I'd like us to make a small pneumatic two-jaw parallel gripper for builders of assembly machines, who fit rows of them into their own stations. Each jaw travels 4 mm. At 6 bar the jaws should grip with 280 N, both together, to hold oily steel parts up to 1.4 kg, on fingers up to 70 mm long. If the air fails, a 0.4 kg part must stay held for as long as it takes. Lines run at 4 to 7 bar, and it has to open fully at 4. Opening and shutting may take 0.03 s each, for ten million cycles without regreasing. Crashes happen, so a jaw should stand static moments of 25 Nm along its travel, 20 Nm sideways and 10 Nm in twist, and the pair a straight pull of 700 N. The stations are dry and clean; IP40 will do.

It has to drop into existing machines. From below it bolts to four M4 screws on 35 x 22 mm, from the side to two M3 screws 35 mm apart and 31.5 mm above the base, both with 6 mm centring sleeves. Fingers use two M3 screws 12 mm apart with 5 mm sleeves, or a single M5. Air comes through M5 fittings at the front or back, or straight through the mounting plate. Customers want open and shut sensed by the 4 mm round magnetic switches they stock. Keep it within 75 mm along the travel, 35 mm thick and 65 mm tall, and thinner if you can, because they stand side by side. 250 g at most.

We expect 1,500 a year, and the works cost should stay under €120. We have milling, turning, grinding, broaching, sheet cutting, presswork, moulding and assembly in house, and regular suppliers for castings, forgings, extrusions, gears, springs, heat treatment and coatings.

**Design reasoning**

**What the grip has to be**

I take friction of 0.1 on oily steel and a factor of two against slipping. A 1.4 kg part then needs 1.4 x 9.81 x 2 / 0.1 = 275 N, which agrees with the 280 N asked for. The 0.4 kg part needs 78 N with no air at all. The static moments size the jaw guide, and the 4 bar line limits how strong any holding device may be.

**One piston or two**

Two opposed pistons could drive the jaws directly, timed by racks and a pinion. Each would need at least 140 / 0.6 = 233 mm², a bore of 17.3 mm, which fits. But that is two pistons, two racks and a pinion, with tooth play between the jaws. I use one piston under the guide and a wedge with a hook for each jaw. Two main moving pieces then drive both jaws in step.

The piston moves 5 mm for 4 mm at each jaw, so the wedge slopes at 38.7° to the piston axis. Before friction, the two jaws together get 1.25 times the piston force. A longer stroke would gain more, but every extra millimetre adds height to both the cylinder and the wedge's room.

**Holding without air**

Air trapped behind a check valve leaks away, and the brief sets no time limit. So a spring above the piston pushes the jaws shut. It is 1.9 mm valve-spring wire, 16.2 mm outside, and gives 110 N shut and 158 N open.

Shutting at 6 bar, the piston gives 450 mm² x 0.6 = 270 N. With the spring that is 380 N, or 475 N at the jaws before friction. I estimate that friction leaves about 280 N close to the jaws, and about 80 N from the spring alone.

Opening at 4 bar, 488 mm² x 0.4 = 195 N works against 158 N. That leaves 37 N for the seals and guides, which is tight. With 37 N more spring force the jaws could not open fully.

The wire works between about 690 and 990 MPa (8FDK/πd³, with K = 1.18), so it is shot-peened for the long life.

**An oblong bore in a thin body**

A round bore of 488 mm² is 25 mm across. Even in a body 35 mm thick it would leave about 0.9 mm to the switch slots. An oblong of 31 x 18 mm leaves 1.6 mm in a body only 30 mm thick.

The piston is 6061 with 0.15 mm of clearance all round. Its X-ring has four lips, so it does not roll on the straight sides. Two posts carry 3 x 4 mm magnets beside the spring, both with north toward the jaws so that their fields add in the slots.

**The guide and the cost**

Bolted-in steel rails would wear well, but they add pieces, screws and alignment. The cost aim decides for ribs cut in the housing itself: 7075-T6, milled, the guide broached, then hard anodised. Steel would put the housing alone at about 300 g. Casting dies would not pay at 1,500 a year.

Each rib is 2.5 mm high with 30° flanks. The jaws are 16MnCr5, case-hardened and ground, with grease grooves. Their lower flanks bear over 19.5 mm. For 25 Nm the couple arm is about two thirds of that, 13 mm, giving 1.9 kN on 2 x 8.4 x 2.4 = 40 mm² beside the grease grooves, or 48 MPa mean and about twice that at the ends.

**When one jaw touches first**

The wedge then feels up to (315 + 158) x 1.25 = 591 N sideways at 7 bar, with the jaws nearly open. Its two guide ribs run in keyways in the housing, and its 6.96 mm rod runs in a phosphor-bronze bush. About 14 mm² of rib and 47 mm² of bush give a mean of some 10 MPa, and they keep the piston off the bore. The wedge is hardened 16MnCr5, ground on the rod, ribs and hook faces. The bush also holds the rod seal, centres the spring and stops the piston when open. When shut, the piston rests on a rim of the base cover.

An M4 x 20 screw joins piston and rod. The rod's end bears on about 13 mm² of aluminium. At 1.8 Nm the clamp force is about 2,250 N, or 170 MPa; at 3 Nm it would be about 285 MPa, past the yield of 6061-T6. So 1.8 Nm it is, with thread locker.

**Air ways and switches**

Each M5 port is repeated front and back. Port A leads into the cylinder roof and port B through the base cover to the underside of the piston. Two plugged M3 ports in the base serve hoseless feeding, with seats for 3 x 1 O-rings. The narrowest drillings are 1.6 mm: 2,440 mm³ in 0.03 s through 2 mm² is about 40 m/s, well below choking. The switch slots run the full height, and the base cover is cut back so that leads can pass.

**Covers, sleeves and blocks**

The base cover is milled 7075 with an O-ring on its spigot. One of its four M2.5 screws stands out of the pattern, so it fits one way round only. The top cover is 1 mm stainless, laser-cut, which needs no tool. Hardened 100Cr6 sleeves centre the fingers. A 303 stainless block on each jaw takes the single-M5 fingers and comes off for the others.

Seals, screws, plugs and magnets are bought; the spring is coiled to our drawing.

**Putting it together**

1. Plug the housing's front ports and drillings, and press in the bush with its seal.
2. Slide in the jaws and lower the wedge. Its rod is 6 mm into the bush before the hooks reach the slots, and going down it draws the jaws in.
3. Fit the top cover, then the spring and piston from below. The screw has 16.5 mm of thread against 11.5 mm of spring preload, so it catches while the spring is slack. In service it also lets go only when the spring is slack again.
4. Fit the small O-rings, the base cover, the sleeves and the blocks.

The piston seal is reached through the base cover, with the jaws left in place.

**Check against the brief**

- Travel: met, 4 mm a jaw, set by the piston's two stops.
- Size: met, 65 x 30 x 56 mm with blocks, jaws open, within the 75 x 35 x 65 mm allowed. The larger drive that the grip needs makes it about 65 x 33 x 65 mm, with no height to spare, so the spring's room is still to be checked.
- Mass: met with the present drive, at about 225 g against 250 g, but missed with the larger one. That adds about 60 g and makes it 285 g, so some 35 g must come off the housing and jaws again, and where is still to be worked out.
- 280 N and 1.4 kg: to be tested on short fingers, missed on 70 mm ones. Near the shut end a friction of 0.1 on the wedge's slopes cuts the 475 N to about 388 N. Each of the two guide reactions is about six times the grip, so the same friction there leaves about 388 / (1 + 2 x 0.1 x 6) = 176 N at the tips, a factor of about 1.3 against slipping and not two. Before release the piston's stroke must grow from 5 to 9 mm and the bore from 18 to 21 mm wide, which with 311 N from the air and 105 N from a new spring gives about 332 N by the same sum. The wedge's ribs and bush must then be worked out again for a side load of 1,233 N at 7 bar. The model still has the 5 mm stroke, the 18 mm wide bore, the first spring and the housing to suit them; none of the changes named in this list is in it yet.
- 0.4 kg without air: to be tested on short fingers, missed on 70 mm ones. There the same sum leaves about 51 N near the shut end, short of my 78 N and again a factor of about 1.3, so a part could drop. Before release the new spring must leave 78 N at the tips and stay within 185 N when open, which on the wider bore keeps the 37 N for opening at 4 bar.
- Opening at 4 bar: to be tested. The 37 N margin is the price of the spring. Gripping outward is also weak, under half the shutting force.
- 0.03 s and ten million cycles: to be tested.
- 700 N pull: met, about 4 MPa on the flanks, where 7075-T6 yields near 500 MPa, and 175 N on each block screw, an M3 of class 12.9 with a proof load of about 4.9 kN.
- Moments: to be tested on two M3 screws, missed in twist on the single M5. A finger on the single M5 resists twist by friction only, roughly 7 kN x 0.15 x 4 mm = 4 Nm, so the 10 Nm is missed there. The jaw block needs a key or pin for such fingers, which the model lacks so far.
- IP40: met, gaps under 0.3 mm, where a 1 mm wire must be kept out. There are no wipers, so it must stay out of swarf and coolant.
- Mounting, finger and air connections: met, with four M4 on 35 x 22 mm, two side M3 35 mm apart and 31.5 mm up, 6 mm sleeve seats at both, two M3 12 mm apart with 5 mm sleeves or one M5 for the finger, and air by M5 or through the base. The side holes cross the vertical ones, but well above the M4 threads, so the two sets of screws do not foul.
- Switches: the slots fit; the field in them is to be tested.
- Cost: not costed, so the €120 is open until every piece is priced at 1,500 a year. The ribs in the housing, the laser-cut lid and the absence of dies serve it.

Thin places, to be worked out for the crash loads before release, include 0.5 mm on either side of the base sleeve seats, 1.1 mm between the guide and the top screw counterbores, and 0.4 mm between the block's M5 thread and its counterbores.

design.py (build123d, millimetres) builds the pieces and their assembly, and ends with product, the parts list, where each made piece names the folder of its shop programs. Its other words: bodies: what moves as one, the first standing still; joins: how the copies of a body hold; joints: a tree, each at 0 in the pose drawn; stops: copies that meet at the end of a range; loops: pins that close a linkage; springs: their two ends; order: each copy with the way it comes from, and how far; show: about six seconds of the product at work; stands: false if it is held, hung or bolted down; mounted: what a wall, door or bench holds; along: threaded on before the wire is fixed; carries: the load of its use; yearly: how many are made in a year; spec: the ratings, loads, sizes and flows of such a product; aside: pushed off its place meanwhile; drives: what moves each axis; tools: tool points with their payload; tolerances: datums, sizes and fits that matter, by piece.

FILE: design.py
"""Pneumatic two-jaw parallel gripper: 4 mm a jaw, wedge-hook drive, closing spring, steel jaws in an aluminium guide.

In the housing X is the jaw travel, Y the thickness (port face at +Y) and Z the piston axis, from the base."""
from math import atan2, cos, degrees, pi, radians, sin, tan

from build123d import *


# Housing
HEAD_L, THICK, HEIGHT = 65, 30, 47
FACET_L, FACET_H, HEAD_R = 3.5, 1, 1.5  # the head's corners
BODY_L, BODY_H, BODY_R = 42, 30, 0.5
WAIST_DEPTH, WAIST_FLOOR, WAIST_RIM, WAIST_R, WAIST_RIM_R = 1.5, 10, 15.6, 4.5, 2
FACE_Y = THICK / 2
LEAD = 0.3  # lead-in chamfers
SEAL_LEAD, SEAL_LEAD_ANGLE = 0.4, 30  # lead-ins that a seal passes
SEAL_LEAD_H = SEAL_LEAD / tan(radians(SEAL_LEAD_ANGLE))
EDGE = 0.2  # broken edges

# Jaw guide
GUIDE_W, FLOOR_Z = 14, 34
RIB_Z, RIB_GAP, RIB_TIP, RIB_ANGLE = 40.3, 9, 4.5, 30
FLANK_PLAY = 0.04  # on each flank, with room for the hard coat
FREE_PLAY = 0.1  # on faces that carry nothing
RAMP_L = 1  # both ends of each jaw flank fall away by a lead-in over this length, so that no edge scrapes the coat

# Strokes
JAW_STROKE = 4
PISTON_STROKE = 5
WEDGE_ANGLE = degrees(atan2(JAW_STROKE, PISTON_STROKE))

# Cylinder
BORE_L, BORE_W, ROOF_Z = 31, 18, 24  # lapped to Ra 0.4; its roof lies under the ports' threads
SEAT_D, SEAT_Z = 16.8, 31.5  # the spring's pocket in the roof
ROD_HOLE, ROD_D = 7, 6.96
BORE_AREA = (BORE_L - BORE_W) * BORE_W + pi * BORE_W**2 / 4
ROD_SIDE_AREA = BORE_AREA - pi * ROD_D**2 / 4

# Seals, each shut in a groove or seat: sliding ones are squeezed by a tenth, still ones by a quarter
GLAND_W = 2
X_CORD, X_LOBE, X_HOLLOW, PISTON_GLAND = 1.78, 0.35, 0.25, 1.55  # the piston's X-ring, size 020 of AS568; its groove allows for the thinning by stretch
ROD_RING, ROD_CORD, ROD_GLAND = 6.8, 1.5, 1.34
GASKET_RING, GASKET_CORD, GASKET_GLAND, GASKET_W = 24, 1.2, 0.9, 1.6  # the O-ring on the base cover's spigot
RISER_RING, PORT_RING, FACE_CORD, FACE_GLAND = 2.5, 3, 1, 0.75  # O-rings between flat faces

# Rod bush: it takes the wedge's side load, holds the rod seal, centres the spring and stops the open jaws
BUSH_SEAT, BUSH_PRESS = 10, 0.03  # H7, and js6 on the bush's size
BUSH_D, BUSH_LAND, STOP_Z = 12, 1, 23.7
BUSH_L = FLOOR_Z - FREE_PLAY - STOP_Z
ROD_SEAL_Z = STOP_Z + BUSH_LAND + GLAND_W / 2

# Wedge
KEYWAY_W, KEY_PLAY, KEY_Y = 3.2, 0.05, 6.5  # its guide ribs run in upright slots, and with the bush keep the piston off the bore
KEY_W = KEYWAY_W - KEY_PLAY
WEDGE_Z, WEDGE_H, WEDGE_L, WEDGE_W, CREST = 34.2, 7.5, 26.4, 7.6, 3.4
NECK_W, NECK_T, HOOK_W, HOOK_T = 3, 2.6, 5.8, 2.5  # the T-hooks, with room for a grinding wheel over each working face
HOOK_PLAY, HOOK_LEAD = 0.05, 0.4
ROD_L, RELIEF_W, RELIEF_D = 19, 0.8, 6.6  # the rod is in its bush before the hooks reach the jaws
ROD_THREAD = 17.6  # the screw takes hold while the spring is still slack, and lets go only when it is slack again

# Base cover
RECESS_H, RECESS_L = 4, 28
RECESS_LAND, RECESS_R = 2.2, 3.5
COVER_T, FLANGE_T, NOTCH_W = 3.9, 1.2, 5
COVER_SCREW_X, COVER_SCREW_Y = 7.5, 12.4
KEYED_SCREW_X = 4.5  # one screw at the back stands out of the pattern, so the cover fits one way round only
COVER_SCREWS = [(COVER_SCREW_X, COVER_SCREW_Y), (-COVER_SCREW_X, COVER_SCREW_Y), (-COVER_SCREW_X, -COVER_SCREW_Y), (KEYED_SCREW_X, -COVER_SCREW_Y)]
COVER_SCREW_L, COVER_THREAD = 8, 7.6
SPIGOT_H, SPIGOT_PLAY, SPIGOT_RIM, SPIGOT_LAND = 3.2, 0.06, 2.5, 0.6  # a ring in the bore's mouth, on which the piston stops
WELL_L, WELL_W, WELL_H, FEED_D, FEED_H = 8, 3, 2.6, 2, 1.7
AIRWAY_H = 0.4  # lets the air past the spigot's rim

# Piston and spring
PISTON_Z = RECESS_H + SPIGOT_H
PISTON_T, LAND, PISTON_PLAY = 3.6, 0.8, 0.15
HUB_D, HUB_H = 11.8, STOP_Z - PISTON_STROKE - PISTON_Z  # the hub centres the spring and stops on the bush
HUB_RELIEF_D, HUB_RELIEF_H = 9.6, 0.3  # keeps that stop off the lip of the rod seal's groove
SOCKET_H = HUB_H + PISTON_Z - (WEDGE_Z - ROD_L)
PISTON_HOLE, PISTON_CBORE, PISTON_CBORE_H, PISTON_SCREW_L = 4.3, 7.5, 5.5, 20
WASHER_BORE, WASHER_D, WASHER_T = 4.5, 7, 1
POST_X, POST_Y, POST_D = 8.7, 6.2, 4.4  # two posts beside the spring hold the magnets well up the C-slots, so that a switch lies wholly in its slot
POSTS = [(POST_X, POST_Y), (-POST_X, POST_Y)]
MAGNET_D, MAGNET_H, MAGNET_POCKET, MAGNET_POCKET_H = 3, 4, 3.1, 4.1  # magnetised along their axis; both go in with north toward the jaws, so that their fields add in the C-slots
SPRING_D, SPRING_WIRE, SPRING_COILS, SPRING_FREE = 16.2, 1.9, 4.75, 32.2  # shot-peened, ends closed and ground; 110 N with the jaws shut, 158 N open, load-tested to 6 N either way
SPRING_Z = PISTON_Z + PISTON_T
SPRING_L = SEAT_Z - SPRING_Z

# Air ways: A at +X shuts the jaws, B at -X opens them
PORT_X, PORT_Z, PORT_THREAD = 12, 27, 5.7  # M5 to ISO 16030, with 4.5 of full thread
RISER_X, RISER_Y, RISER_D, RISER_Z = 11.5, 11.1, 2.5, 26.5
RISER_SINK, RISER_THREAD = 2.2, 3.8  # A's front riser ends in a sunk M3 plug
CROSS_D, CROSS_L, CROSS_THREAD = 1.6, 12, 2.7  # cross drillings behind the M2 plugs
A_CROSS_X, A_CROSS_Z, B_CROSS_Z = 10.7, 31, 2.4
INLET_X, INLET_Y, INLET_D, INLET_Z = 11.5, 3, 4.5, 32  # A's way in through the roof
BACK_INLET_L = 17
BASE_PORT_A, BASE_PORT_B = (10.6, -11.7), (-(BORE_L - BORE_W) / 2, 0)  # M3, for a hoseless feed
BASE_PORTS = [BASE_PORT_A, BASE_PORT_B]
PORT_SEAT, PORT_SEAT_H = PORT_RING + 2 * FACE_CORD, FACE_GLAND - (RECESS_H - COVER_T)  # for 3 x 1 O-rings against a flat flange
RISER_SEAT = RISER_RING + 2 * FACE_CORD
B_RISERS = [(-RISER_X, RISER_Y), (-RISER_X, -RISER_Y)]
PURGE_X, PURGE_Z, PURGE_THREAD = -9, 41, 3.8  # M3

# Mounting
MOUNT_X, MOUNT_Y = 17.5, 11
MOUNT_CBORE, MOUNT_CBORE_H = 5.8, 9  # for M3 heads to ISO 4762
MOUNT_SEAT, MOUNT_SEAT_H, MOUNT_THREAD = 6, 2.5, 11  # 6 H7 for centring sleeves, M4 below them
SIDE_MOUNT_Z, SIDE_CBORE, SIDE_CBORE_H = 31.5, 6, 7  # for M3 heads

# C-slots for 4 mm magnetic switches
SLOT_X, SLOT_Y, SLOT_D, SLOT_MOUTH = 3, 12.7, 4.2, 3.2

# Top cover
LID_T, LID_WAIST, LID_WAIST_L, LID_EAR = 1, 16.4, 10, 2.7
LID_SCREW_X, LID_SCREW_Y, LID_SINK = 6, 9, 4.4
LID_HOLE, LID_THREAD, LID_THREAD_SINK, LID_SCREW_L = 3.1, 4.7, 0.4, 5
LID_HEAD, LID_HEAD_H = 3.8, 1.2  # M2 countersunk head to ISO 14581
LID_KEY, LID_KEY_CORE, LID_KEY_R, LID_KEY_H = 1.75, 1.27, 0.3, 0.7  # its hexalobular socket, size 6
LID_SCREW_Z = HEIGHT + LID_T - (LID_SINK - 2) / 2 + LID_HEAD_H

# Jaws, sleeves and blocks
JAW_END = 27.5
JAW_NOSE = 1.8  # the T-slot's lips begin below its mouth, so a jaw can be pushed home against its hook
PAD_L, PAD_W, PAD_H = 18, 9, 1.5
PAD_X, PAD_Z = JAW_END - PAD_L / 2, HEIGHT + PAD_H
FINGER_PITCH, FINGER_THREAD = 12, 7  # M3
SLEEVE_D, SLEEVE_BORE, SLEEVE_L, SLEEVE_SEAT, SLEEVE_SEAT_H = 4.98, 3.2, 4, 5, 2  # in 5 H7 seats
GREASE_D, GREASE_DEPTH, GREASE_R, GREASE_X = 2, 0.25, 1.2, (16, 23)
BLOCK_L, BLOCK_W, BLOCK_H, BLOCK_CHAMFER, BLOCK_CBORE = 20, 8, 7.5, 1, 6.2
BLOCK_CBORE_H, BLOCK_SCREW_L = 3.3, 10
BLOCK_SEAT_H = SLEEVE_L - SLEEVE_SEAT_H + FREE_PLAY

# ISO metric threads
PITCH = {2: 0.4, 2.5: 0.45, 3: 0.5, 4: 0.7, 5: 0.8}
CORE = {2: 1.6, 2.5: 2.05, 3: 2.5, 4: 3.3, 5: 4.2}
CLEAR = {2.5: 2.7, 3: 3.4}
CAP_HEAD = {2.5: 4.5, 3: 5.5, 4: 7}
CAP_KEY = {2.5: 2, 3: 2.5, 4: 3}
PLUG_KEY = {2: 0.9, 3: 1.5, 5: 2.5}
PLUG_L = {2: 2, 3: 3, 5: 3}
TIP_CHAMFER, CAP_SOCKET, PLUG_SOCKET = 0.12, 0.55, 0.4  # shares of the size, the head's height and the plug's length

ON_FLOOR = (Align.CENTER, Align.CENTER, Align.MIN)
HANGING = (Align.CENTER, Align.CENTER, Align.MAX)


def four(x, y):
    return [(x, y), (-x, y), (-x, -y), (x, -y)]


def facing(at, way):
    """A place on a face whose outward normal is way."""
    return Plane(origin=at, z_dir=way).location


def front(x, z):
    return facing((x, FACE_Y, z), (0, 1, 0))


def back(x, z):
    return facing((x, -FACE_Y, z), (0, -1, 0))


def under(x, y, z=0):
    return facing((x, y, z), (0, 0, -1))


def core_depth(size, depth):
    """How deep the core hole of a blind thread is drilled."""
    return round(depth + 1.6 * PITCH[size], 1)


def drilled(d, depth, lead=0):
    """A hole down from each current location, with its lead-in."""
    Cylinder(d / 2, depth, align=HANGING, mode=Mode.SUBTRACT)
    if lead:
        Cone(d / 2 - lead, d / 2 + lead, 2 * lead, align=HANGING, mode=Mode.SUBTRACT)


def pointed(d, depth):
    """A hole that ends in the point of its 118 degree drill."""
    drilled(d, depth)
    with Locations((0, 0, -depth)):
        Cone(0, d / 2, d / 2 / tan(radians(59)), align=HANGING, mode=Mode.SUBTRACT)


def tapped(size, depth):
    """A blind thread and its core hole, down from each current location."""
    drilled(size, depth)
    pointed(CORE[size], core_depth(size, depth))


def slope_plane(offset, z0):
    """A plane parallel to the wedge's +X slope and offset from it, in a piece whose origin is at height z0; its x runs along Y."""
    a = radians(WEDGE_ANGLE)
    return Plane(origin=(CREST / 2, 0, WEDGE_Z + WEDGE_H - z0), x_dir=(0, 1, 0), z_dir=(cos(a), 0, sin(a))).offset(offset)


def slope_x(offset, z):
    """X of that plane at the housing's height z, with the jaws shut."""
    a = radians(WEDGE_ANGLE)
    return CREST / 2 + offset / cos(a) + (WEDGE_Z + WEDGE_H - z) * tan(a)


def guide_side(flank, free):
    """One side of the guide's section from floor to top, about the rib's centre line, drawn in by the play."""
    wall, tip, a = GUIDE_W / 2 - free, RIB_GAP / 2 - free, radians(RIB_ANGLE)
    rise = lambda y: RIB_TIP / 2 + (y - RIB_GAP / 2) * tan(a) + flank / cos(a)
    return [(wall, FLOOR_Z - RIB_Z + free), (wall, -rise(wall)), (tip, -rise(tip)), (tip, rise(tip)), (wall, rise(wall)), (wall, HEIGHT - RIB_Z - free)]


def guide_section(flank=0, free=0):
    side = guide_side(flank, free)
    return side + [(-y, z) for y, z in reversed(side)]


def body_outline():
    """The lower body, with a waist in each narrow side."""
    x = BODY_L / 2
    side = [(x, -FACE_Y), (x, -WAIST_RIM / 2), (x - WAIST_DEPTH, -WAIST_FLOOR / 2), (x - WAIST_DEPTH, WAIST_FLOOR / 2), (x, WAIST_RIM / 2), (x, FACE_Y)]
    with BuildSketch() as outline:
        Polygon(*side, *[(-u, -v) for u, v in side], align=None)
        fillet([v for v in outline.vertices() if abs(abs(v.Y) - WAIST_FLOOR / 2) < 0.01], WAIST_R)
        fillet([v for v in outline.vertices() if abs(abs(v.Y) - WAIST_RIM / 2) < 0.01], WAIST_RIM_R)
        fillet([v for v in outline.vertices() if abs(v.Y) > FACE_Y - 0.01], BODY_R)
    return outline.sketch


def head_outline():
    """The head, with a shallow facet and a round at each corner."""
    x = HEAD_L / 2
    end = [(x - FACET_L, -FACE_Y), (x, FACET_H - FACE_Y), (x, FACE_Y - FACET_H), (x - FACET_L, FACE_Y)]
    with BuildSketch() as outline:
        Polygon(*end, *[(-u, -v) for u, v in end], align=None)
        fillet([v for v in outline.vertices() if abs(v.X) > x - FACET_L / 2], HEAD_R)
    return outline.sketch


def recess_outline(play=0, half_width=FACE_Y):
    """The base cover's recess: straight at the faces, swelling round the ends of the bore."""
    land = 2 * (RECESS_LAND - play)
    with BuildSketch() as outline:
        Rectangle(RECESS_L - 2 * play, 2 * half_width)
        SlotOverall(BORE_L + land, BORE_W + land)
        fillet([v for v in outline.vertices() if 1 < abs(v.Y) < MOUNT_Y], RECESS_R + play)
    return outline.sketch


def bore_outline(inset=0):
    """The cylinder's oblong, drawn in all round."""
    with BuildSketch() as outline:
        SlotOverall(BORE_L - 2 * inset, BORE_W - 2 * inset)
    return outline.sketch


def switch_way():
    """The cut-back that lets switches and their leads pass the base cover."""
    with BuildSketch() as outline:
        with Locations((0, SLOT_Y - SLOT_D / 2)):
            RectangleRounded(2 * SLOT_X + SLOT_D, 3 * SLOT_D, SLOT_D / 2, align=(Align.CENTER, Align.MIN))
    return outline.sketch


def make_housing():
    with BuildPart() as housing:
        extrude(body_outline(), BODY_H)
        with BuildSketch(Plane.XY.offset(BODY_H)):
            add(head_outline())
        extrude(amount=HEIGHT - BODY_H)
        chamfer(housing.edges().group_by(Axis.Z)[-1] + housing.edges().group_by(Axis.Z)[0], EDGE)

        # Guide channel with a lead-in at each mouth, and the wedge's keyways
        with BuildSketch(Plane.YZ):
            with Locations((0, RIB_Z)):
                Polygon(*guide_section(), align=None)
        extrude(amount=HEAD_L / 2, both=True, mode=Mode.SUBTRACT)
        for way in (1, -1):
            with BuildSketch(Plane(origin=(way * HEAD_L / 2, 0, RIB_Z), x_dir=(0, way, 0), z_dir=(way, 0, 0))):
                Polygon(*guide_section(-LEAD, -LEAD), align=None)
            extrude(amount=-2 * LEAD, taper=45, mode=Mode.SUBTRACT)
        with BuildSketch(Plane.XY.offset(FLOOR_Z)):
            SlotCenterToCenter(2 * KEY_Y, KEYWAY_W, rotation=90)
        extrude(amount=HEIGHT - FLOOR_Z, mode=Mode.SUBTRACT)

        # Cover recess, cylinder, spring pocket and the bush's seat
        extrude(recess_outline(), RECESS_H, mode=Mode.SUBTRACT)
        extrude(bore_outline(), ROOF_Z, mode=Mode.SUBTRACT)
        with BuildSketch(Plane.XY.offset(RECESS_H)):
            add(bore_outline(-SEAL_LEAD))
        extrude(amount=2 * SEAL_LEAD_H, taper=SEAL_LEAD_ANGLE, mode=Mode.SUBTRACT)
        with Locations(under(0, 0, ROOF_Z)):
            drilled(SEAT_D, SEAT_Z - ROOF_Z, LEAD)
        with Locations(under(0, 0, SEAT_Z)):
            drilled(BUSH_SEAT, FLOOR_Z - SEAT_Z, LEAD)

        # Sensor grooves, with broken edges
        with BuildSketch():
            with Locations((SLOT_X, SLOT_Y), (-SLOT_X, SLOT_Y)):
                Circle(SLOT_D / 2)
                Rectangle(SLOT_MOUTH, SLOT_D, align=(Align.CENTER, Align.MIN))
            with Locations((SLOT_X, FACE_Y), (-SLOT_X, FACE_Y)):
                RegularPolygon(SLOT_MOUTH / 2 + EDGE, 4)
        extrude(amount=HEIGHT, mode=Mode.SUBTRACT)

        # Mounting holes: M4 from the base, M3 through from the top and from the port face; sleeve seats in the base and the back
        with Locations(*[(x, y, HEIGHT) for x, y in four(MOUNT_X, MOUNT_Y)]):
            drilled(MOUNT_CBORE, MOUNT_CBORE_H)
            drilled(CORE[4], HEIGHT)
        with Locations(*[under(x, y) for x, y in four(MOUNT_X, MOUNT_Y)]):
            drilled(MOUNT_SEAT, MOUNT_SEAT_H, EDGE)
            drilled(4, MOUNT_THREAD)
        with Locations(front(MOUNT_X, SIDE_MOUNT_Z), front(-MOUNT_X, SIDE_MOUNT_Z)):
            drilled(SIDE_CBORE, SIDE_CBORE_H, EDGE)
            drilled(CLEAR[3], THICK)
        with Locations(back(MOUNT_X, SIDE_MOUNT_Z), back(-MOUNT_X, SIDE_MOUNT_Z)):
            drilled(MOUNT_SEAT, MOUNT_SEAT_H, EDGE)

        # Threads of the two covers
        with Locations(*[under(x, y, RECESS_H) for x, y in COVER_SCREWS]):
            tapped(2.5, COVER_THREAD)
        with Locations(*[(x, y, HEIGHT) for x, y in four(LID_SCREW_X, LID_SCREW_Y)]):
            tapped(2, LID_THREAD)
            drilled(2, LID_THREAD_SINK, LID_THREAD_SINK)

        # Ports A and B on both faces
        with Locations(*[side(x, PORT_Z) for side in (front, back) for x in (PORT_X, -PORT_X)]):
            tapped(5, PORT_THREAD)
            drilled(5, EDGE, EDGE)

        # A: from the front up a riser, across and down through the roof; from the back straight in
        with Locations(under(RISER_X, RISER_Y, RECESS_H)):
            drilled(CLEAR[3], RISER_SINK)
        with Locations(under(RISER_X, RISER_Y, RECESS_H + RISER_SINK)):
            pointed(RISER_D, A_CROSS_Z - RECESS_H - RISER_SINK)
            drilled(3, RISER_THREAD)
        with Locations(front(A_CROSS_X, A_CROSS_Z)):
            drilled(2, CROSS_THREAD)
            drilled(CROSS_D, CROSS_L)
        with Locations(under(INLET_X, INLET_Y, ROOF_Z)):
            drilled(INLET_D, INLET_Z - ROOF_Z)
        with Locations(back(PORT_X, PORT_Z)):
            drilled(CORE[3], BACK_INLET_L)

        # Risers to the base cover, each with its O-ring's seat: one for A's hoseless port, one from each port B
        with Locations(under(*BASE_PORT_A, RECESS_H)):
            pointed(RISER_D, RISER_Z - RECESS_H)
            drilled(PORT_SEAT, FACE_GLAND)
        with Locations(*[under(x, y, RECESS_H) for x, y in B_RISERS]):
            pointed(RISER_D, RISER_Z - RECESS_H)
            drilled(RISER_SEAT, FACE_GLAND)

        # Purge port into the guide
        with Locations(front(PURGE_X, PURGE_Z)):
            tapped(3, PURGE_THREAD)
            drilled(3, EDGE, EDGE)
            drilled(CROSS_D, FACE_Y)
    return housing.part


def grease_path(x):
    """The centre line of a grease groove, across the +Y flanks of a jaw."""
    lift, a = GREASE_D / 2 - GREASE_DEPTH, radians(RIB_ANGLE)
    y, z = guide_side(FLANK_PLAY, FREE_PLAY)[3]
    low, high = y + lift, GUIDE_W / 2 + GREASE_D / 2
    rise = lambda u: z + (u - y) * tan(a) - lift / cos(a)
    with BuildLine() as path:
        FilletPolyline((x, high, -rise(high)), (x, low, -rise(low)), (x, low, rise(low)), (x, high, rise(high)), radius=GREASE_R)
    return path.wire()


def ramp_starts(k):
    """Where a jaw's upper (k = 1) or lower flanks begin to fall away, toward the nose and toward the end."""
    lip = RIB_Z + k * guide_side(FLANK_PLAY, FREE_PLAY)[4][1]
    return max(JAW_NOSE, slope_x(2 * FREE_PLAY, lip)) + RAMP_L, JAW_END - RAMP_L


def make_jaw():
    """The origin is where the guide's centre line meets the piston axis, with the jaws shut."""
    top, reach = HEIGHT - FREE_PLAY - RIB_Z, 2 * HEAD_L
    with BuildPart() as jaw:
        with BuildSketch(Plane.YZ.offset(JAW_NOSE)):
            Polygon(*guide_section(FLANK_PLAY, FREE_PLAY), align=None)
        extrude(amount=JAW_END - JAW_NOSE)
        with Locations((PAD_X, 0, top)):
            Box(PAD_L, PAD_W, PAD_H + FREE_PLAY, align=ON_FLOOR)
        chamfer(jaw.edges().group_by(Axis.Z)[-1], EDGE)

        # Sloping nose, and the T-slot for the wedge's hook
        split(bisect_by=slope_plane(2 * FREE_PLAY, RIB_Z))
        with Locations(slope_plane(0, RIB_Z)):
            Box(NECK_W + 2 * FREE_PLAY, reach, NECK_T, align=ON_FLOOR, mode=Mode.SUBTRACT)
        with Locations(slope_plane(NECK_T - HOOK_PLAY, RIB_Z)):
            Box(HOOK_W + 2 * FREE_PLAY, reach, HOOK_T + 2 * HOOK_PLAY, align=ON_FLOOR, mode=Mode.SUBTRACT)

        # Lead-ins at the slot's mouth and at both ends of each flank
        with BuildSketch(Plane.XY.offset(top)):
            Rectangle(2 * (slope_x(NECK_T + HOOK_T + HOOK_PLAY, top + RIB_Z) + LEAD), HOOK_W + 2 * (FREE_PLAY + LEAD))
        extrude(amount=-2 * LEAD, taper=45, mode=Mode.SUBTRACT)
        groove = guide_side(FLANK_PLAY, FREE_PLAY)[1:5]
        for k in (1, -1):
            for way, x in zip((-1, 1), ramp_starts(k)):
                with BuildSketch(Plane.YZ.offset(x)):
                    Polygon(*groove, align=None)
                    mirror(about=Plane.YZ)
                extrude(amount=3 * RAMP_L, dir=(way * RAMP_L, 0, k * LEAD), mode=Mode.SUBTRACT)

        # Finger threads under their sleeve seats
        with Locations((PAD_X, 0, PAD_Z - RIB_Z)), GridLocations(FINGER_PITCH, 0, 2, 1):
            tapped(3, FINGER_THREAD)
            drilled(SLEEVE_SEAT, SLEEVE_SEAT_H, LEAD)

        # Grease grooves
        for x in GREASE_X:
            for path in (grease_path(x), grease_path(x).mirror(Plane.XZ)):
                with BuildSketch(Plane(origin=path @ 0, z_dir=path % 0)):
                    Circle(GREASE_D / 2)
                sweep(path=path, mode=Mode.SUBTRACT)
    return jaw.part


def wedge_outline():
    """The wedge's head from the side: a roof with blunt eaves, which lead the hooks into their slots."""
    eave = WEDGE_L / 2
    crown = slope_x(NECK_T + HOOK_T, WEDGE_Z + WEDGE_H)
    knee = WEDGE_H - (eave - crown) / tan(radians(WEDGE_ANGLE))
    half = [(eave, 0), (eave, knee), (crown, WEDGE_H)]
    return half + [(-x, z) for x, z in reversed(half)]


def key_outline():
    """A guide rib from the side, with its lead-in."""
    half = [(KEY_W / 2 - HOOK_LEAD, 0), (KEY_W / 2, HOOK_LEAD), (KEY_W / 2, WEDGE_H)]
    return half + [(-x, z) for x, z in reversed(half)]


def make_wedge():
    """The origin is the middle of the head's underside; the rod hangs below it."""
    foot = slope_x(0, WEDGE_Z)
    with BuildPart() as wedge:
        # Hooks, with a lead-in at their toes and a slot in each side that leaves the neck
        with BuildSketch(Plane.XZ):
            Polygon(*wedge_outline(), align=None)
        extrude(amount=HOOK_W / 2, both=True)
        chamfer(wedge.edges().group_by(Axis.Z)[0].filter_by(Axis.X), HOOK_LEAD)
        with Locations(slope_plane(0, WEDGE_Z)), GridLocations(NECK_W + HOOK_W, 0, 2, 1):
            Box(HOOK_W, 2 * WEDGE_L, NECK_T, align=ON_FLOOR, mode=Mode.SUBTRACT)
        split(bisect_by=Plane.YZ)
        mirror(about=Plane.YZ)

        # Body and guide ribs
        with BuildSketch(Plane.XZ):
            Polygon((-foot, 0), (foot, 0), (CREST / 2, WEDGE_H), (-CREST / 2, WEDGE_H), align=None)
        extrude(amount=WEDGE_W / 2, both=True)
        with BuildSketch(Plane.XZ):
            Polygon(*key_outline(), align=None)
        extrude(amount=KEY_Y, both=True)

        # Rod, with a grinding relief and a lead-in for its seal
        r = ROD_D / 2
        with BuildSketch(Plane.XZ):
            Polygon((0, 0), (0, -ROD_L), (r - SEAL_LEAD, -ROD_L), (r, SEAL_LEAD_H - ROD_L), (r, -RELIEF_W), (RELIEF_D / 2, -RELIEF_W / 2), (RELIEF_D / 2, 0), align=None)
        revolve(axis=Axis.Z)
        with Locations(under(0, 0, -ROD_L)):
            tapped(4, ROD_THREAD)
            drilled(4, LEAD, LEAD)
    return wedge.part


def make_rod_bush():
    """The origin is the middle of the stop face."""
    with BuildPart() as bush:
        Cylinder(BUSH_D / 2, SEAT_Z - STOP_Z, align=ON_FLOOR)
        Cylinder((BUSH_SEAT + BUSH_PRESS) / 2, BUSH_L, align=ON_FLOOR)
        Hole(ROD_HOLE / 2)
        chamfer(bush.edges().group_by(Axis.Z)[-1] + bush.edges().group_by(Axis.Z)[0], LEAD)
        with Locations((0, 0, BUSH_LAND)):
            Cylinder(ROD_D / 2 + ROD_GLAND, GLAND_W, align=ON_FLOOR, mode=Mode.SUBTRACT)
    return bush.part


def make_piston():
    with BuildPart() as piston:
        extrude(bore_outline(PISTON_PLAY), PISTON_T)
        chamfer(piston.edges().group_by(Axis.Z)[0], EDGE)

        # Seal groove
        with BuildSketch(Plane.XY.offset(LAND)):
            add(bore_outline())
            add(bore_outline(PISTON_GLAND), mode=Mode.SUBTRACT)
        extrude(amount=GLAND_W, mode=Mode.SUBTRACT)

        # Hub, with the rod's socket
        Cylinder(HUB_D / 2, HUB_H, align=ON_FLOOR)
        chamfer(piston.edges().group_by(Axis.Z)[-1], LEAD)
        with Locations((0, 0, HUB_H)):
            drilled(HUB_RELIEF_D, HUB_RELIEF_H)
            drilled(PISTON_HOLE, HUB_H)
        with Locations((0, 0, HUB_H - HUB_RELIEF_H)):
            drilled(ROD_HOLE, SOCKET_H - HUB_RELIEF_H, LEAD)

        # Posts, with the magnets' pockets
        with Locations(*[(x, y, HUB_H) for x, y in POSTS]):
            Cylinder(POST_D / 2, HUB_H - PISTON_T, align=HANGING)
            drilled(MAGNET_POCKET, MAGNET_POCKET_H, LEAD)

        # Screw head, from below
        with Locations(under(0, 0)):
            drilled(PISTON_CBORE, PISTON_CBORE_H, EDGE)
    return piston.part


def head_notches():
    """The room for the heads of two cover screws, open to the face."""
    with BuildSketch() as outline:
        with Locations((COVER_SCREW_X, COVER_SCREW_Y), (-COVER_SCREW_X, COVER_SCREW_Y)):
            Circle(NOTCH_W / 2)
        with Locations((0, COVER_SCREW_Y)):
            Rectangle(2 * COVER_SCREW_X + NOTCH_W, NOTCH_W, align=(Align.CENTER, Align.MIN))
        with Locations((0, SLOT_Y - SLOT_D / 2)):
            Rectangle(2 * COVER_SCREW_X, NOTCH_W, align=(Align.CENTER, Align.MIN))
    return outline.sketch


def make_base_cover():
    """The origin is the middle of the face that closes the cylinder."""
    with BuildPart() as cover:
        extrude(recess_outline(FREE_PLAY), -COVER_T)
        extrude(switch_way(), -COVER_T, mode=Mode.SUBTRACT)

        # Screw notches: one across the sensor grooves, two at the back
        with BuildSketch(Plane.XY.offset(-FLANGE_T)):
            add(head_notches())
            with Locations(*[(x, y - NOTCH_W / 2) for x, y in COVER_SCREWS if y < 0]):
                SlotCenterToCenter(NOTCH_W, NOTCH_W, rotation=90)
        extrude(amount=-COVER_T, mode=Mode.SUBTRACT)
        with Locations(*COVER_SCREWS):
            drilled(CLEAR[2.5], COVER_T)

        # Spigot, with the gasket's groove
        extrude(bore_outline(SPIGOT_PLAY), SPIGOT_H)
        chamfer(cover.edges().group_by(Axis.Z)[-1], LEAD)
        with BuildSketch(Plane.XY.offset(SPIGOT_LAND)):
            add(bore_outline())
            add(bore_outline(GASKET_GLAND), mode=Mode.SUBTRACT)
        extrude(amount=GASKET_W, mode=Mode.SUBTRACT)
        extrude(bore_outline(SPIGOT_RIM), SPIGOT_H, mode=Mode.SUBTRACT)

        # B's air: down from the risers, along the cross drillings, up the well and over the spigot's rim
        with BuildSketch(Plane.XY.offset(-WELL_H)):
            with Locations((-RISER_X, 0)):
                SlotOverall(WELL_L, WELL_W, rotation=90)
        extrude(amount=WELL_H + SPIGOT_H, mode=Mode.SUBTRACT)
        with Locations((0, 0, SPIGOT_H)):
            Box(WELL_W, BORE_W, AIRWAY_H, align=HANGING, mode=Mode.SUBTRACT)
        with Locations(*B_RISERS):
            pointed(FEED_D, FEED_H)
        with Locations(front(-RISER_X, B_CROSS_Z - RECESS_H), back(-RISER_X, B_CROSS_Z - RECESS_H)):
            drilled(2, CROSS_THREAD)
            drilled(CROSS_D, CROSS_L)

        # Hoseless ports, with their O-rings' seats
        with Locations(*[under(x, y, -COVER_T) for x, y in BASE_PORTS]):
            drilled(3, COVER_T)
            drilled(PORT_SEAT, PORT_SEAT_H)
    return cover.part


def make_top_cover():
    x, y = LID_SCREW_X + LID_EAR, LID_SCREW_Y + LID_EAR
    knee = LID_WAIST_L / 2 + 3 * (x - LID_WAIST / 2)
    side = [(x, -y), (x, -knee), (LID_WAIST / 2, -LID_WAIST_L / 2), (LID_WAIST / 2, LID_WAIST_L / 2), (x, knee), (x, y)]
    with BuildPart() as cover:
        with BuildSketch() as outline:
            Polygon(*side, *[(-u, -v) for u, v in side], align=None)
            fillet(outline.vertices(), LID_EAR)
            with Locations((SLOT_X, SLOT_Y), (-SLOT_X, SLOT_Y)):
                Circle(SLOT_D / 2, mode=Mode.SUBTRACT)
        extrude(amount=LID_T)
        with Locations(*[(u, v, LID_T) for u, v in four(LID_SCREW_X, LID_SCREW_Y)]):
            CounterSinkHole(LID_HOLE / 2, LID_SINK / 2, counter_sink_angle=90)
    return cover.part


def make_sleeve():
    with BuildPart() as sleeve:
        Cylinder(SLEEVE_D / 2, SLEEVE_L, align=ON_FLOOR)
        chamfer(sleeve.edges().filter_by(GeomType.CIRCLE), LEAD)
        Hole(SLEEVE_BORE / 2)
    return sleeve.part


def make_jaw_block():
    with BuildPart() as block:
        Box(BLOCK_L, BLOCK_W, BLOCK_H, align=ON_FLOOR)
        chamfer(block.edges().group_by(Axis.Z)[0].filter_by(Axis.Y), BLOCK_CHAMFER)
        chamfer(block.edges().group_by(Axis.Z)[-1], EDGE)
        with Locations((0, 0, BLOCK_H)):
            drilled(5, BLOCK_H)  # M5 for the finger
            with GridLocations(FINGER_PITCH, 0, 2, 1):
                drilled(BLOCK_CBORE, BLOCK_CBORE_H)
                drilled(CLEAR[3], BLOCK_H)
        with Locations(under(FINGER_PITCH / 2, 0), under(-FINGER_PITCH / 2, 0)):
            drilled(SLEEVE_SEAT, BLOCK_SEAT_H, LEAD)
    return block.part


def make_spring():
    """The room that the coil takes with the jaws shut."""
    with BuildPart() as spring:
        Cylinder(SPRING_D / 2, SPRING_L, align=ON_FLOOR)
        Hole(SPRING_D / 2 - SPRING_WIRE)
    return spring.part


def make_gasket():
    """An O-ring, stretched round the base cover's spigot."""
    path = bore_outline(GASKET_GLAND - GASKET_CORD / 2).wire()
    with BuildPart() as gasket:
        with BuildSketch(Plane(origin=path @ 0, z_dir=path % 0)):
            Circle(GASKET_CORD / 2)
        sweep(path=path)
    return gasket.part


def make_piston_seal():
    """An X-ring, stretched round the piston's groove; its four lips keep it from rolling on the straights."""
    path = bore_outline(PISTON_GLAND - X_CORD / 2).wire()
    with BuildPart() as seal:
        with BuildSketch(Plane(origin=path @ 0, x_dir=(0, 0, 1), z_dir=path % 0)):
            RectangleRounded(X_CORD, X_CORD, X_LOBE)
            with PolarLocations(X_CORD / 2 + X_HOLLOW, 4):
                Circle(2 * X_HOLLOW, mode=Mode.SUBTRACT)
        sweep(path=path)
    return seal.part


def make_o_ring(bore, cord):
    with BuildPart() as seal:
        Torus((bore + cord) / 2, cord / 2)
    return seal.part


def make_sealing_washer():
    with BuildPart() as washer:
        Cylinder(WASHER_D / 2, WASHER_T, align=ON_FLOOR)
        Hole(WASHER_BORE / 2)
    return washer.part


def make_magnet():
    with BuildPart() as magnet:
        Cylinder(MAGNET_D / 2, MAGNET_H, align=ON_FLOOR)
        chamfer(magnet.edges().filter_by(GeomType.CIRCLE), EDGE)
    return magnet.part


def make_cap_screw(size, length):
    """ISO 4762."""
    with BuildPart() as screw:
        Cylinder(CAP_HEAD[size] / 2, size, align=ON_FLOOR)
        chamfer(screw.edges().group_by(Axis.Z)[-1], size / 10)
        Cylinder(size / 2, length, align=HANGING)
        chamfer(screw.edges().group_by(Axis.Z)[0], size * TIP_CHAMFER)
        with BuildSketch(Plane.XY.offset(size)):
            RegularPolygon(CAP_KEY[size] / 2, 6, major_radius=False)
        extrude(amount=-CAP_SOCKET * size, mode=Mode.SUBTRACT)
    return screw.part


def make_plug(size):
    """ISO 4026, fitted with thread sealant."""
    with BuildPart() as plug:
        Cylinder(size / 2, PLUG_L[size], align=HANGING)
        chamfer(plug.edges().group_by(Axis.Z)[0], size * TIP_CHAMFER)
        with BuildSketch():
            RegularPolygon(PLUG_KEY[size] / 2, 6, major_radius=False)
        extrude(amount=-PLUG_SOCKET * PLUG_L[size], mode=Mode.SUBTRACT)
    return plug.part


def make_top_screw():
    """ISO 14581, M2."""
    r, rim = 1, LID_HEAD / 2
    with BuildPart() as screw:
        with BuildSketch(Plane.XZ):
            Polygon((0, 0), (0, -LID_SCREW_L), (r, -LID_SCREW_L), (r, -LID_HEAD_H), (rim, rim - r - LID_HEAD_H), (rim, 0), align=None)
        revolve(axis=Axis.Z)
        chamfer(screw.edges().group_by(Axis.Z)[0], EDGE)
        with BuildSketch():
            Circle(LID_KEY / 2)
            with PolarLocations(LID_KEY_CORE / 2 + LID_KEY_R, 6):
                Circle(LID_KEY_R, mode=Mode.SUBTRACT)
        extrude(amount=-LID_KEY_H, mode=Mode.SUBTRACT)
    return screw.part

LYING = Pos(0, 0, FACE_Y) * Rot(90, 0, 0)
JAW_A, JAW_B = LYING, LYING * Rot(0, 0, 180)
FINGER_X = (PAD_X - FINGER_PITCH / 2, PAD_X + FINGER_PITCH / 2)

if __name__ == "__main__":
    jaw, sleeve, block, magnet = make_jaw(), make_sleeve(), make_jaw_block(), make_magnet()
    block_screw, cover_screw, top_screw = make_cap_screw(3, BLOCK_SCREW_L), make_cap_screw(2.5, COVER_SCREW_L), make_top_screw()
    port_plug, spare_plug, drilling_plug = make_plug(5), make_plug(3), make_plug(2)
    riser_seal = make_o_ring(RISER_RING, FACE_CORD)
    assembly = Compound(children=[
        LYING * make_housing(),  # Housing-1
        *[side * Pos(0, 0, RIB_Z) * jaw for side in (JAW_A, JAW_B)],  # Jaw
        LYING * Pos(0, 0, WEDGE_Z) * make_wedge(),  # Wedge-1
        LYING * Pos(0, 0, STOP_Z) * make_rod_bush(),  # Rod bush-1
        LYING * Pos(0, 0, ROD_SEAL_Z) * make_o_ring(ROD_RING, ROD_CORD),  # Rod seal-1
        LYING * Pos(0, 0, SPRING_Z) * make_spring(),  # Spring-1
        LYING * Pos(0, 0, PISTON_Z) * make_piston(),  # Piston-1
        LYING * Pos(0, 0, PISTON_Z + LAND + GLAND_W / 2) * make_piston_seal(),  # Piston seal-1
        *[LYING * Pos(x, y, PISTON_Z + HUB_H - MAGNET_POCKET_H) * magnet for x, y in POSTS],  # Magnet
        LYING * under(0, 0, PISTON_Z + PISTON_CBORE_H) * make_sealing_washer(),  # Sealing washer-1
        LYING * under(0, 0, PISTON_Z + PISTON_CBORE_H - WASHER_T) * make_cap_screw(4, PISTON_SCREW_L),  # Piston screw-1
        LYING * Pos(0, 0, RECESS_H + SPIGOT_LAND + GASKET_W / 2) * make_gasket(),  # Gasket-1
        *[LYING * Pos(x, y, RECESS_H + FACE_GLAND / 2) * riser_seal for x, y in B_RISERS],  # Riser seal
        LYING * Pos(*BASE_PORT_A, RECESS_H + FACE_GLAND / 2) * make_o_ring(PORT_RING, FACE_CORD),  # Port seal-1
        LYING * Pos(0, 0, RECESS_H) * make_base_cover(),  # Base cover-1
        *[LYING * under(x, y, RECESS_H - FLANGE_T) * cover_screw for x, y in COVER_SCREWS],  # Base screw
        LYING * Pos(0, 0, HEIGHT) * make_top_cover(),  # Top cover-1
        *[LYING * Pos(x, y, LID_SCREW_Z) * top_screw for x, y in four(LID_SCREW_X, LID_SCREW_Y)],  # Top screw
        *[side * Pos(x, 0, PAD_Z - SLEEVE_SEAT_H) * sleeve for side in (JAW_A, JAW_B) for x in FINGER_X],  # Sleeve
        *[side * Pos(PAD_X, 0, PAD_Z) * block for side in (JAW_A, JAW_B)],  # Jaw block
        *[side * Pos(x, 0, PAD_Z + BLOCK_H - BLOCK_CBORE_H) * block_screw for side in (JAW_A, JAW_B) for x in FINGER_X],  # Block screw
        *[LYING * front(x, PORT_Z) * port_plug for x in (PORT_X, -PORT_X)],  # Port plug
        LYING * front(PURGE_X, PURGE_Z) * spare_plug,  # Spare plug-1
        *[LYING * under(x, y, FACE_GLAND) * spare_plug for x, y in BASE_PORTS],  # Spare plug
        LYING * under(RISER_X, RISER_Y, RECESS_H + RISER_SINK) * spare_plug,  # Spare plug-4
        LYING * front(A_CROSS_X, A_CROSS_Z) * drilling_plug,  # Drilling plug-1
        *[LYING * side(-RISER_X, B_CROSS_Z) * drilling_plug for side in (front, back)],  # Drilling plug
    ])


def spot(x, y, z):
    return [x, -z, y + FACE_Y]


def copies(name, *numbers):
    return [f"{name}-{n}" for n in numbers]


TOP, BASE, FRONT, BACK, SIDE_A, SIDE_B = [0, -1, 0], [0, 1, 0], [0, 0, 1], [0, 0, -1], [1, 0, 0], [-1, 0, 0]
HOOK_Z = WEDGE_Z + WEDGE_H / 2
HOOK_X = slope_x(NECK_T + HOOK_T / 2, HOOK_Z)
HOUSING_PLUGS = ["Port plug-1", "Port plug-2", "Spare plug-1", "Drilling plug-1"]
WORKING_BAR, HIGHEST_BAR = 6, 7
GRIP_N, AXIAL_N, PAYLOAD_KG = 280, 700, 1.4  # ratings, both jaws together
FINGER_L, FINGER_OFFSET = 70, 56  # the longest finger, and its largest offset
MX_NMM, MY_NMM, MR_NMM = 25000, 20000, 10000  # static moments on a jaw
THRUST_N, PEAK_N = (round(ROD_SIDE_AREA * bar / 10) for bar in (WORKING_BAR, HIGHEST_BAR))  # shutting, by air alone; the spring adds to it

product = {
    "name": "Pneumatic two-jaw parallel gripper, 4 mm a jaw, spring closing",
    "yearly": 1500,
    "pieces": {
        "Housing": {"folder": "housing", "material": "aluminium 7075-T6", "finish": "#2b2b2b anodised aluminium"},
        "Jaw": {"folder": "jaw", "material": "case-hardening steel 16MnCr5", "finish": "steel"},
        "Wedge": {"folder": "wedge", "material": "case-hardening steel 16MnCr5", "finish": "steel"},
        "Piston": {"folder": "piston", "material": "aluminium 6061-T6", "finish": "aluminium"},
        "Spring": {"folder": "spring", "material": "spring steel", "finish": "steel"},
        "Base cover": {"folder": "base_cover", "material": "aluminium 7075-T6", "finish": "#2b2b2b anodised aluminium"},
        "Rod bush": {"folder": "rod_bush", "material": "phosphor bronze", "finish": "bronze"},
        "Top cover": {"folder": "top_cover", "material": "stainless steel 304", "finish": "stainless steel"},
        "Sleeve": {"folder": "sleeve", "material": "bearing steel 100Cr6", "finish": "steel"},
        "Jaw block": {"folder": "jaw_block", "material": "stainless steel 303", "finish": "stainless steel"},
        "Rod seal": {"bought": f"ORING {ROD_RING}x{ROD_CORD}", "material": "rubber NBR", "finish": "black rubber"},
        "Piston seal": {"bought": f"X-ring 21.95 x {X_CORD} NBR 70", "material": "rubber NBR", "finish": "black rubber", "grams": 0.25},
        "Gasket": {"bought": f"O-ring {GASKET_RING} x {GASKET_CORD} NBR 70", "material": "rubber NBR", "finish": "black rubber", "grams": 0.11},
        "Riser seal": {"bought": f"ORING {RISER_RING}x{FACE_CORD}", "material": "rubber NBR", "finish": "black rubber"},
        "Port seal": {"bought": f"ORING {PORT_RING}x{FACE_CORD}", "material": "rubber NBR", "finish": "black rubber"},
        "Sealing washer": {"bought": "self-centring bonded seal M4, 4.5 x 7 x 1, steel and NBR", "material": "steel", "finish": "zinc steel", "grams": 0.15},
        "Magnet": {"bought": f"MAGNET {MAGNET_D}x{MAGNET_H}"},  # neodymium, grade N35H for 90 C
        "Piston screw": {"bought": f"ISO4762 M4x{PISTON_SCREW_L}"},  # tightened to 1.8 N m only: the rod's end bears on aluminium
        "Base screw": {"bought": f"ISO4762 M2.5x{COVER_SCREW_L}", "finish": "stainless steel"},
        "Block screw": {"bought": f"ISO4762 M3x{BLOCK_SCREW_L}", "finish": "zinc steel"},  # class 12.9, zinc flake
        "Top screw": {"bought": f"countersunk hexalobular screw M2x{LID_SCREW_L} A2, ISO 14581", "material": "stainless steel 304", "finish": "stainless steel", "grams": 0.13,
                      "threads": [{"male": True, "d": 2, "pitch": PITCH[2], "from": [0, 0, -LID_HEAD_H], "to": [0, 0, -LID_SCREW_L]}]},
        "Port plug": {"bought": "ISO4026 M5x3", "finish": "blackened steel"},
        "Spare plug": {"bought": "ISO4026 M3x3", "finish": "stainless steel"},
        "Drilling plug": {"bought": "ISO4026 M2x2", "finish": "stainless steel"},
    },
    "bodies": {
        "housing": ["Housing-1"],
        "piston": ["Piston-1", "Piston seal-1", "Wedge-1", "Piston screw-1", "Sealing washer-1", *copies("Magnet", 1, 2)],
        "jaw A": ["Jaw-1", "Jaw block-1", *copies("Sleeve", 1, 2), *copies("Block screw", 1, 2)],
        "jaw B": ["Jaw-2", "Jaw block-2", *copies("Sleeve", 3, 4), *copies("Block screw", 3, 4)],
    },
    # The magnets are bonded. On the plugs "glue" is thread sealant, and on the piston screw thread locker
    # The bush is pressed in with retaining compound, which seals its seat
    # The other screws take a low-strength locker and come out with a key, so they have no join
    "joins": [
        ["Rod bush-1", "Housing-1", "press"],
        ["Piston screw-1", "Wedge-1", "glue"],
        *[[magnet, "Piston-1", "glue"] for magnet in copies("Magnet", 1, 2)],
        *[[plug, "Housing-1", "glue"] for plug in HOUSING_PLUGS + ["Spare plug-4"]],
        *[[plug, "Base cover-1", "glue"] for plug in copies("Spare plug", 2, 3) + copies("Drilling plug", 2, 3)],
    ],
    "joints": [
        {"name": "piston", "type": "slide", "on": "housing", "moves": "piston", "at": spot(0, 0, SEAT_Z), "axis": TOP, "range": [0, PISTON_STROKE]},
        {"name": "jaw A", "type": "slide", "on": "housing", "moves": "jaw A", "at": spot(PAD_X, 0, RIB_Z), "axis": SIDE_A, "range": [0, JAW_STROKE]},
        {"name": "jaw B", "type": "slide", "on": "housing", "moves": "jaw B", "at": spot(-PAD_X, 0, RIB_Z), "axis": SIDE_B, "range": [0, JAW_STROKE]},
    ],
    "loops": [
        {"between": ["piston", "jaw A"], "type": "slot", "at": spot(HOOK_X, 0, HOOK_Z), "axis": FRONT, "along": [JAW_STROKE, PISTON_STROKE, 0]},
        {"between": ["piston", "jaw B"], "type": "slot", "at": spot(-HOOK_X, 0, HOOK_Z), "axis": FRONT, "along": [-JAW_STROKE, PISTON_STROKE, 0]},
    ],
    "stops": [
        {"joint": "piston", "at": 0, "between": ["Piston-1", "Base cover-1"]},
        {"joint": "piston", "at": PISTON_STROKE, "between": ["Piston-1", "Rod bush-1"]},
    ],
    "springs": [{"copy": "Spring-1", "from": ["housing", spot(0, 0, SEAT_Z)], "to": ["piston", spot(0, 0, SPRING_Z)]}],
    # Supply: filtered air at 4 to 7 bar from an outside 5/2 valve, through the two M5 ports in the back. There are no electrics.
    "drives": [{"joint": "piston", "by": ["Housing-1", "Piston-1"], "rated": THRUST_N, "peak": PEAK_N, "speed": 250}],
    "tools": [{"on": "Jaw block-1", "at": spot(0, 0, PAD_Z + BLOCK_H), "payload_kg": PAYLOAD_KG}],
    "order": [
        {"put": ["Housing-1"]},
        {"put": HOUSING_PLUGS, "from": FRONT, "travel": 10},
        {"put": ["Spare plug-4"], "from": BASE, "travel": 12},
        {"group": "bush", "steps": [
            {"put": ["Rod bush-1"]},
            {"put": ["Rod seal-1"], "from": BASE, "travel": 8},
        ]},
        {"put": ["@bush"], "from": BASE, "travel": 40},
        {"put": ["Jaw-1"], "from": SIDE_A, "travel": 40},
        {"put": ["Jaw-2"], "from": SIDE_B, "travel": 40},
        # One arm lowers the wedge, piloted by its rod, until the hooks' toes are in the slots' mouths; the other pushes each jaw home against its hook.
        {"put": ["Wedge-1"], "from": TOP, "travel": 40, "aside": {"Jaw-1": [WEDGE_L / 2, 0, 0], "Jaw-2": [-WEDGE_L / 2, 0, 0]}},
        {"put": ["Top cover-1"], "from": TOP, "travel": 10},
        {"put": copies("Top screw", 1, 2, 3, 4), "from": TOP, "travel": 10},
        {"put": ["Spring-1"], "from": BASE, "travel": 40},
        {"group": "piston", "steps": [
            {"put": ["Piston-1"]},
            {"put": copies("Magnet", 1, 2), "from": TOP, "travel": 8},
            {"put": ["Piston seal-1"], "from": BASE, "travel": 8},
        ]},
        {"group": "piston screw", "steps": [
            {"put": ["Piston screw-1"]},
            {"put": ["Sealing washer-1"], "from": TOP, "travel": 25},
        ]},
        # One arm holds the piston square on the slack spring, and the screw draws it into the bore
        {"put": ["@piston"], "from": BASE, "travel": 35},
        {"put": ["@piston screw"], "from": BASE, "travel": 35},
        {"put": [*copies("Riser seal", 1, 2), "Port seal-1"], "from": BASE, "travel": 10},
        {"group": "base", "steps": [
            {"put": ["Base cover-1"]},
            {"put": ["Drilling plug-2"], "from": FRONT, "travel": 8},
            {"put": ["Drilling plug-3"], "from": BACK, "travel": 8},
            {"put": copies("Spare plug", 2, 3), "from": BASE, "travel": 8},
            {"put": ["Gasket-1"], "from": TOP, "travel": 8},
        ]},
        {"put": ["@base"], "from": BASE, "travel": 12},
        {"put": copies("Base screw", 1, 2, 3, 4), "from": BASE, "travel": 15},
        {"put": copies("Sleeve", 1, 2, 3, 4), "from": TOP, "travel": 10},
        {"put": copies("Jaw block", 1, 2), "from": TOP, "travel": 10},
        {"put": copies("Block screw", 1, 2, 3, 4), "from": TOP, "travel": 20},
    ],
    "show": [
        {"move": {"piston": PISTON_STROKE}, "seconds": 1.2},
        {"move": {"piston": 0}, "seconds": 0.8},
        {"move": {"piston": PISTON_STROKE}, "seconds": 1.2},
        {"move": {"piston": 0}, "seconds": 0.8},
        {"move": {"piston": PISTON_STROKE}, "seconds": 1.2},
        {"move": {"piston": 0}, "seconds": 0.8},
    ],
    "carries": [{"on": copies("Jaw block", 1, 2), "newtons": AXIAL_N, "way": TOP}],
    "stands": False,
    "mounted": ["Housing-1"],
    "tolerances": {"Rod bush": {"features": [{"at": [(BUSH_SEAT + BUSH_PRESS) / 2, 0, (SEAT_Z - STOP_Z + BUSH_L) / 2], "size": "js6", "ra": 0.8}]}},
    "spec": {
        "grams": 225,  # 210 for the gripper, and 15 for the jaw blocks and their screws
        "size": [HEAD_L, PAD_Z + BLOCK_H, THICK],
        "ip": 40,
        "mates": [["Housing-1", "M5"], ["Housing-1", "M4"], ["Jaw-1", "M3"], ["Jaw block-1", "M5"]],
        # The rated grip is that of shutting, with the spring's help; opening works against the spring and gives under half of it
        "work": [{"drive": "piston", "by": "fluid", "out": jaw, "travel": JAW_STROKE, "newtons": GRIP_N / 2, "rated": THRUST_N} for jaw in ("jaw A", "jaw B")],
        "loads": [
            {"in": "Housing-1", "bar": HIGHEST_BAR},
            {"on": "Jaw-1", "newtons": GRIP_N / 2, "way": SIDE_A, "at": spot(PAD_X, 0, PAD_Z + FINGER_L)},
            {"on": "Jaw-2", "newtons": GRIP_N / 2, "way": SIDE_B, "at": spot(-PAD_X, 0, PAD_Z + FINGER_L)},
            # The three moments, each as a force on a finger
            {"on": "Jaw-1", "newtons": round(MX_NMM / FINGER_OFFSET), "way": TOP, "at": spot(PAD_X + FINGER_OFFSET, 0, PAD_Z)},
            {"on": "Jaw-1", "newtons": round(MY_NMM / FINGER_L), "way": FRONT, "at": spot(PAD_X, 0, PAD_Z + FINGER_L)},
            {"on": "Jaw-1", "newtons": round(MR_NMM / FINGER_OFFSET), "way": FRONT, "at": spot(PAD_X + FINGER_OFFSET, 0, PAD_Z)},
        ],
        "flows": [
            {"of": "air", "bar": WORKING_BAR, "in": spot(PORT_X, 1 - FACE_Y, PORT_Z), "out": spot(INLET_X, INLET_Y, ROOF_Z - 1), "bore": CROSS_D},
            {"of": "air", "bar": WORKING_BAR, "in": spot(-PORT_X, 1 - FACE_Y, PORT_Z), "out": spot(-RISER_X, 0, RECESS_H - WELL_H / 2), "bore": CROSS_D},
        ],
    },
}
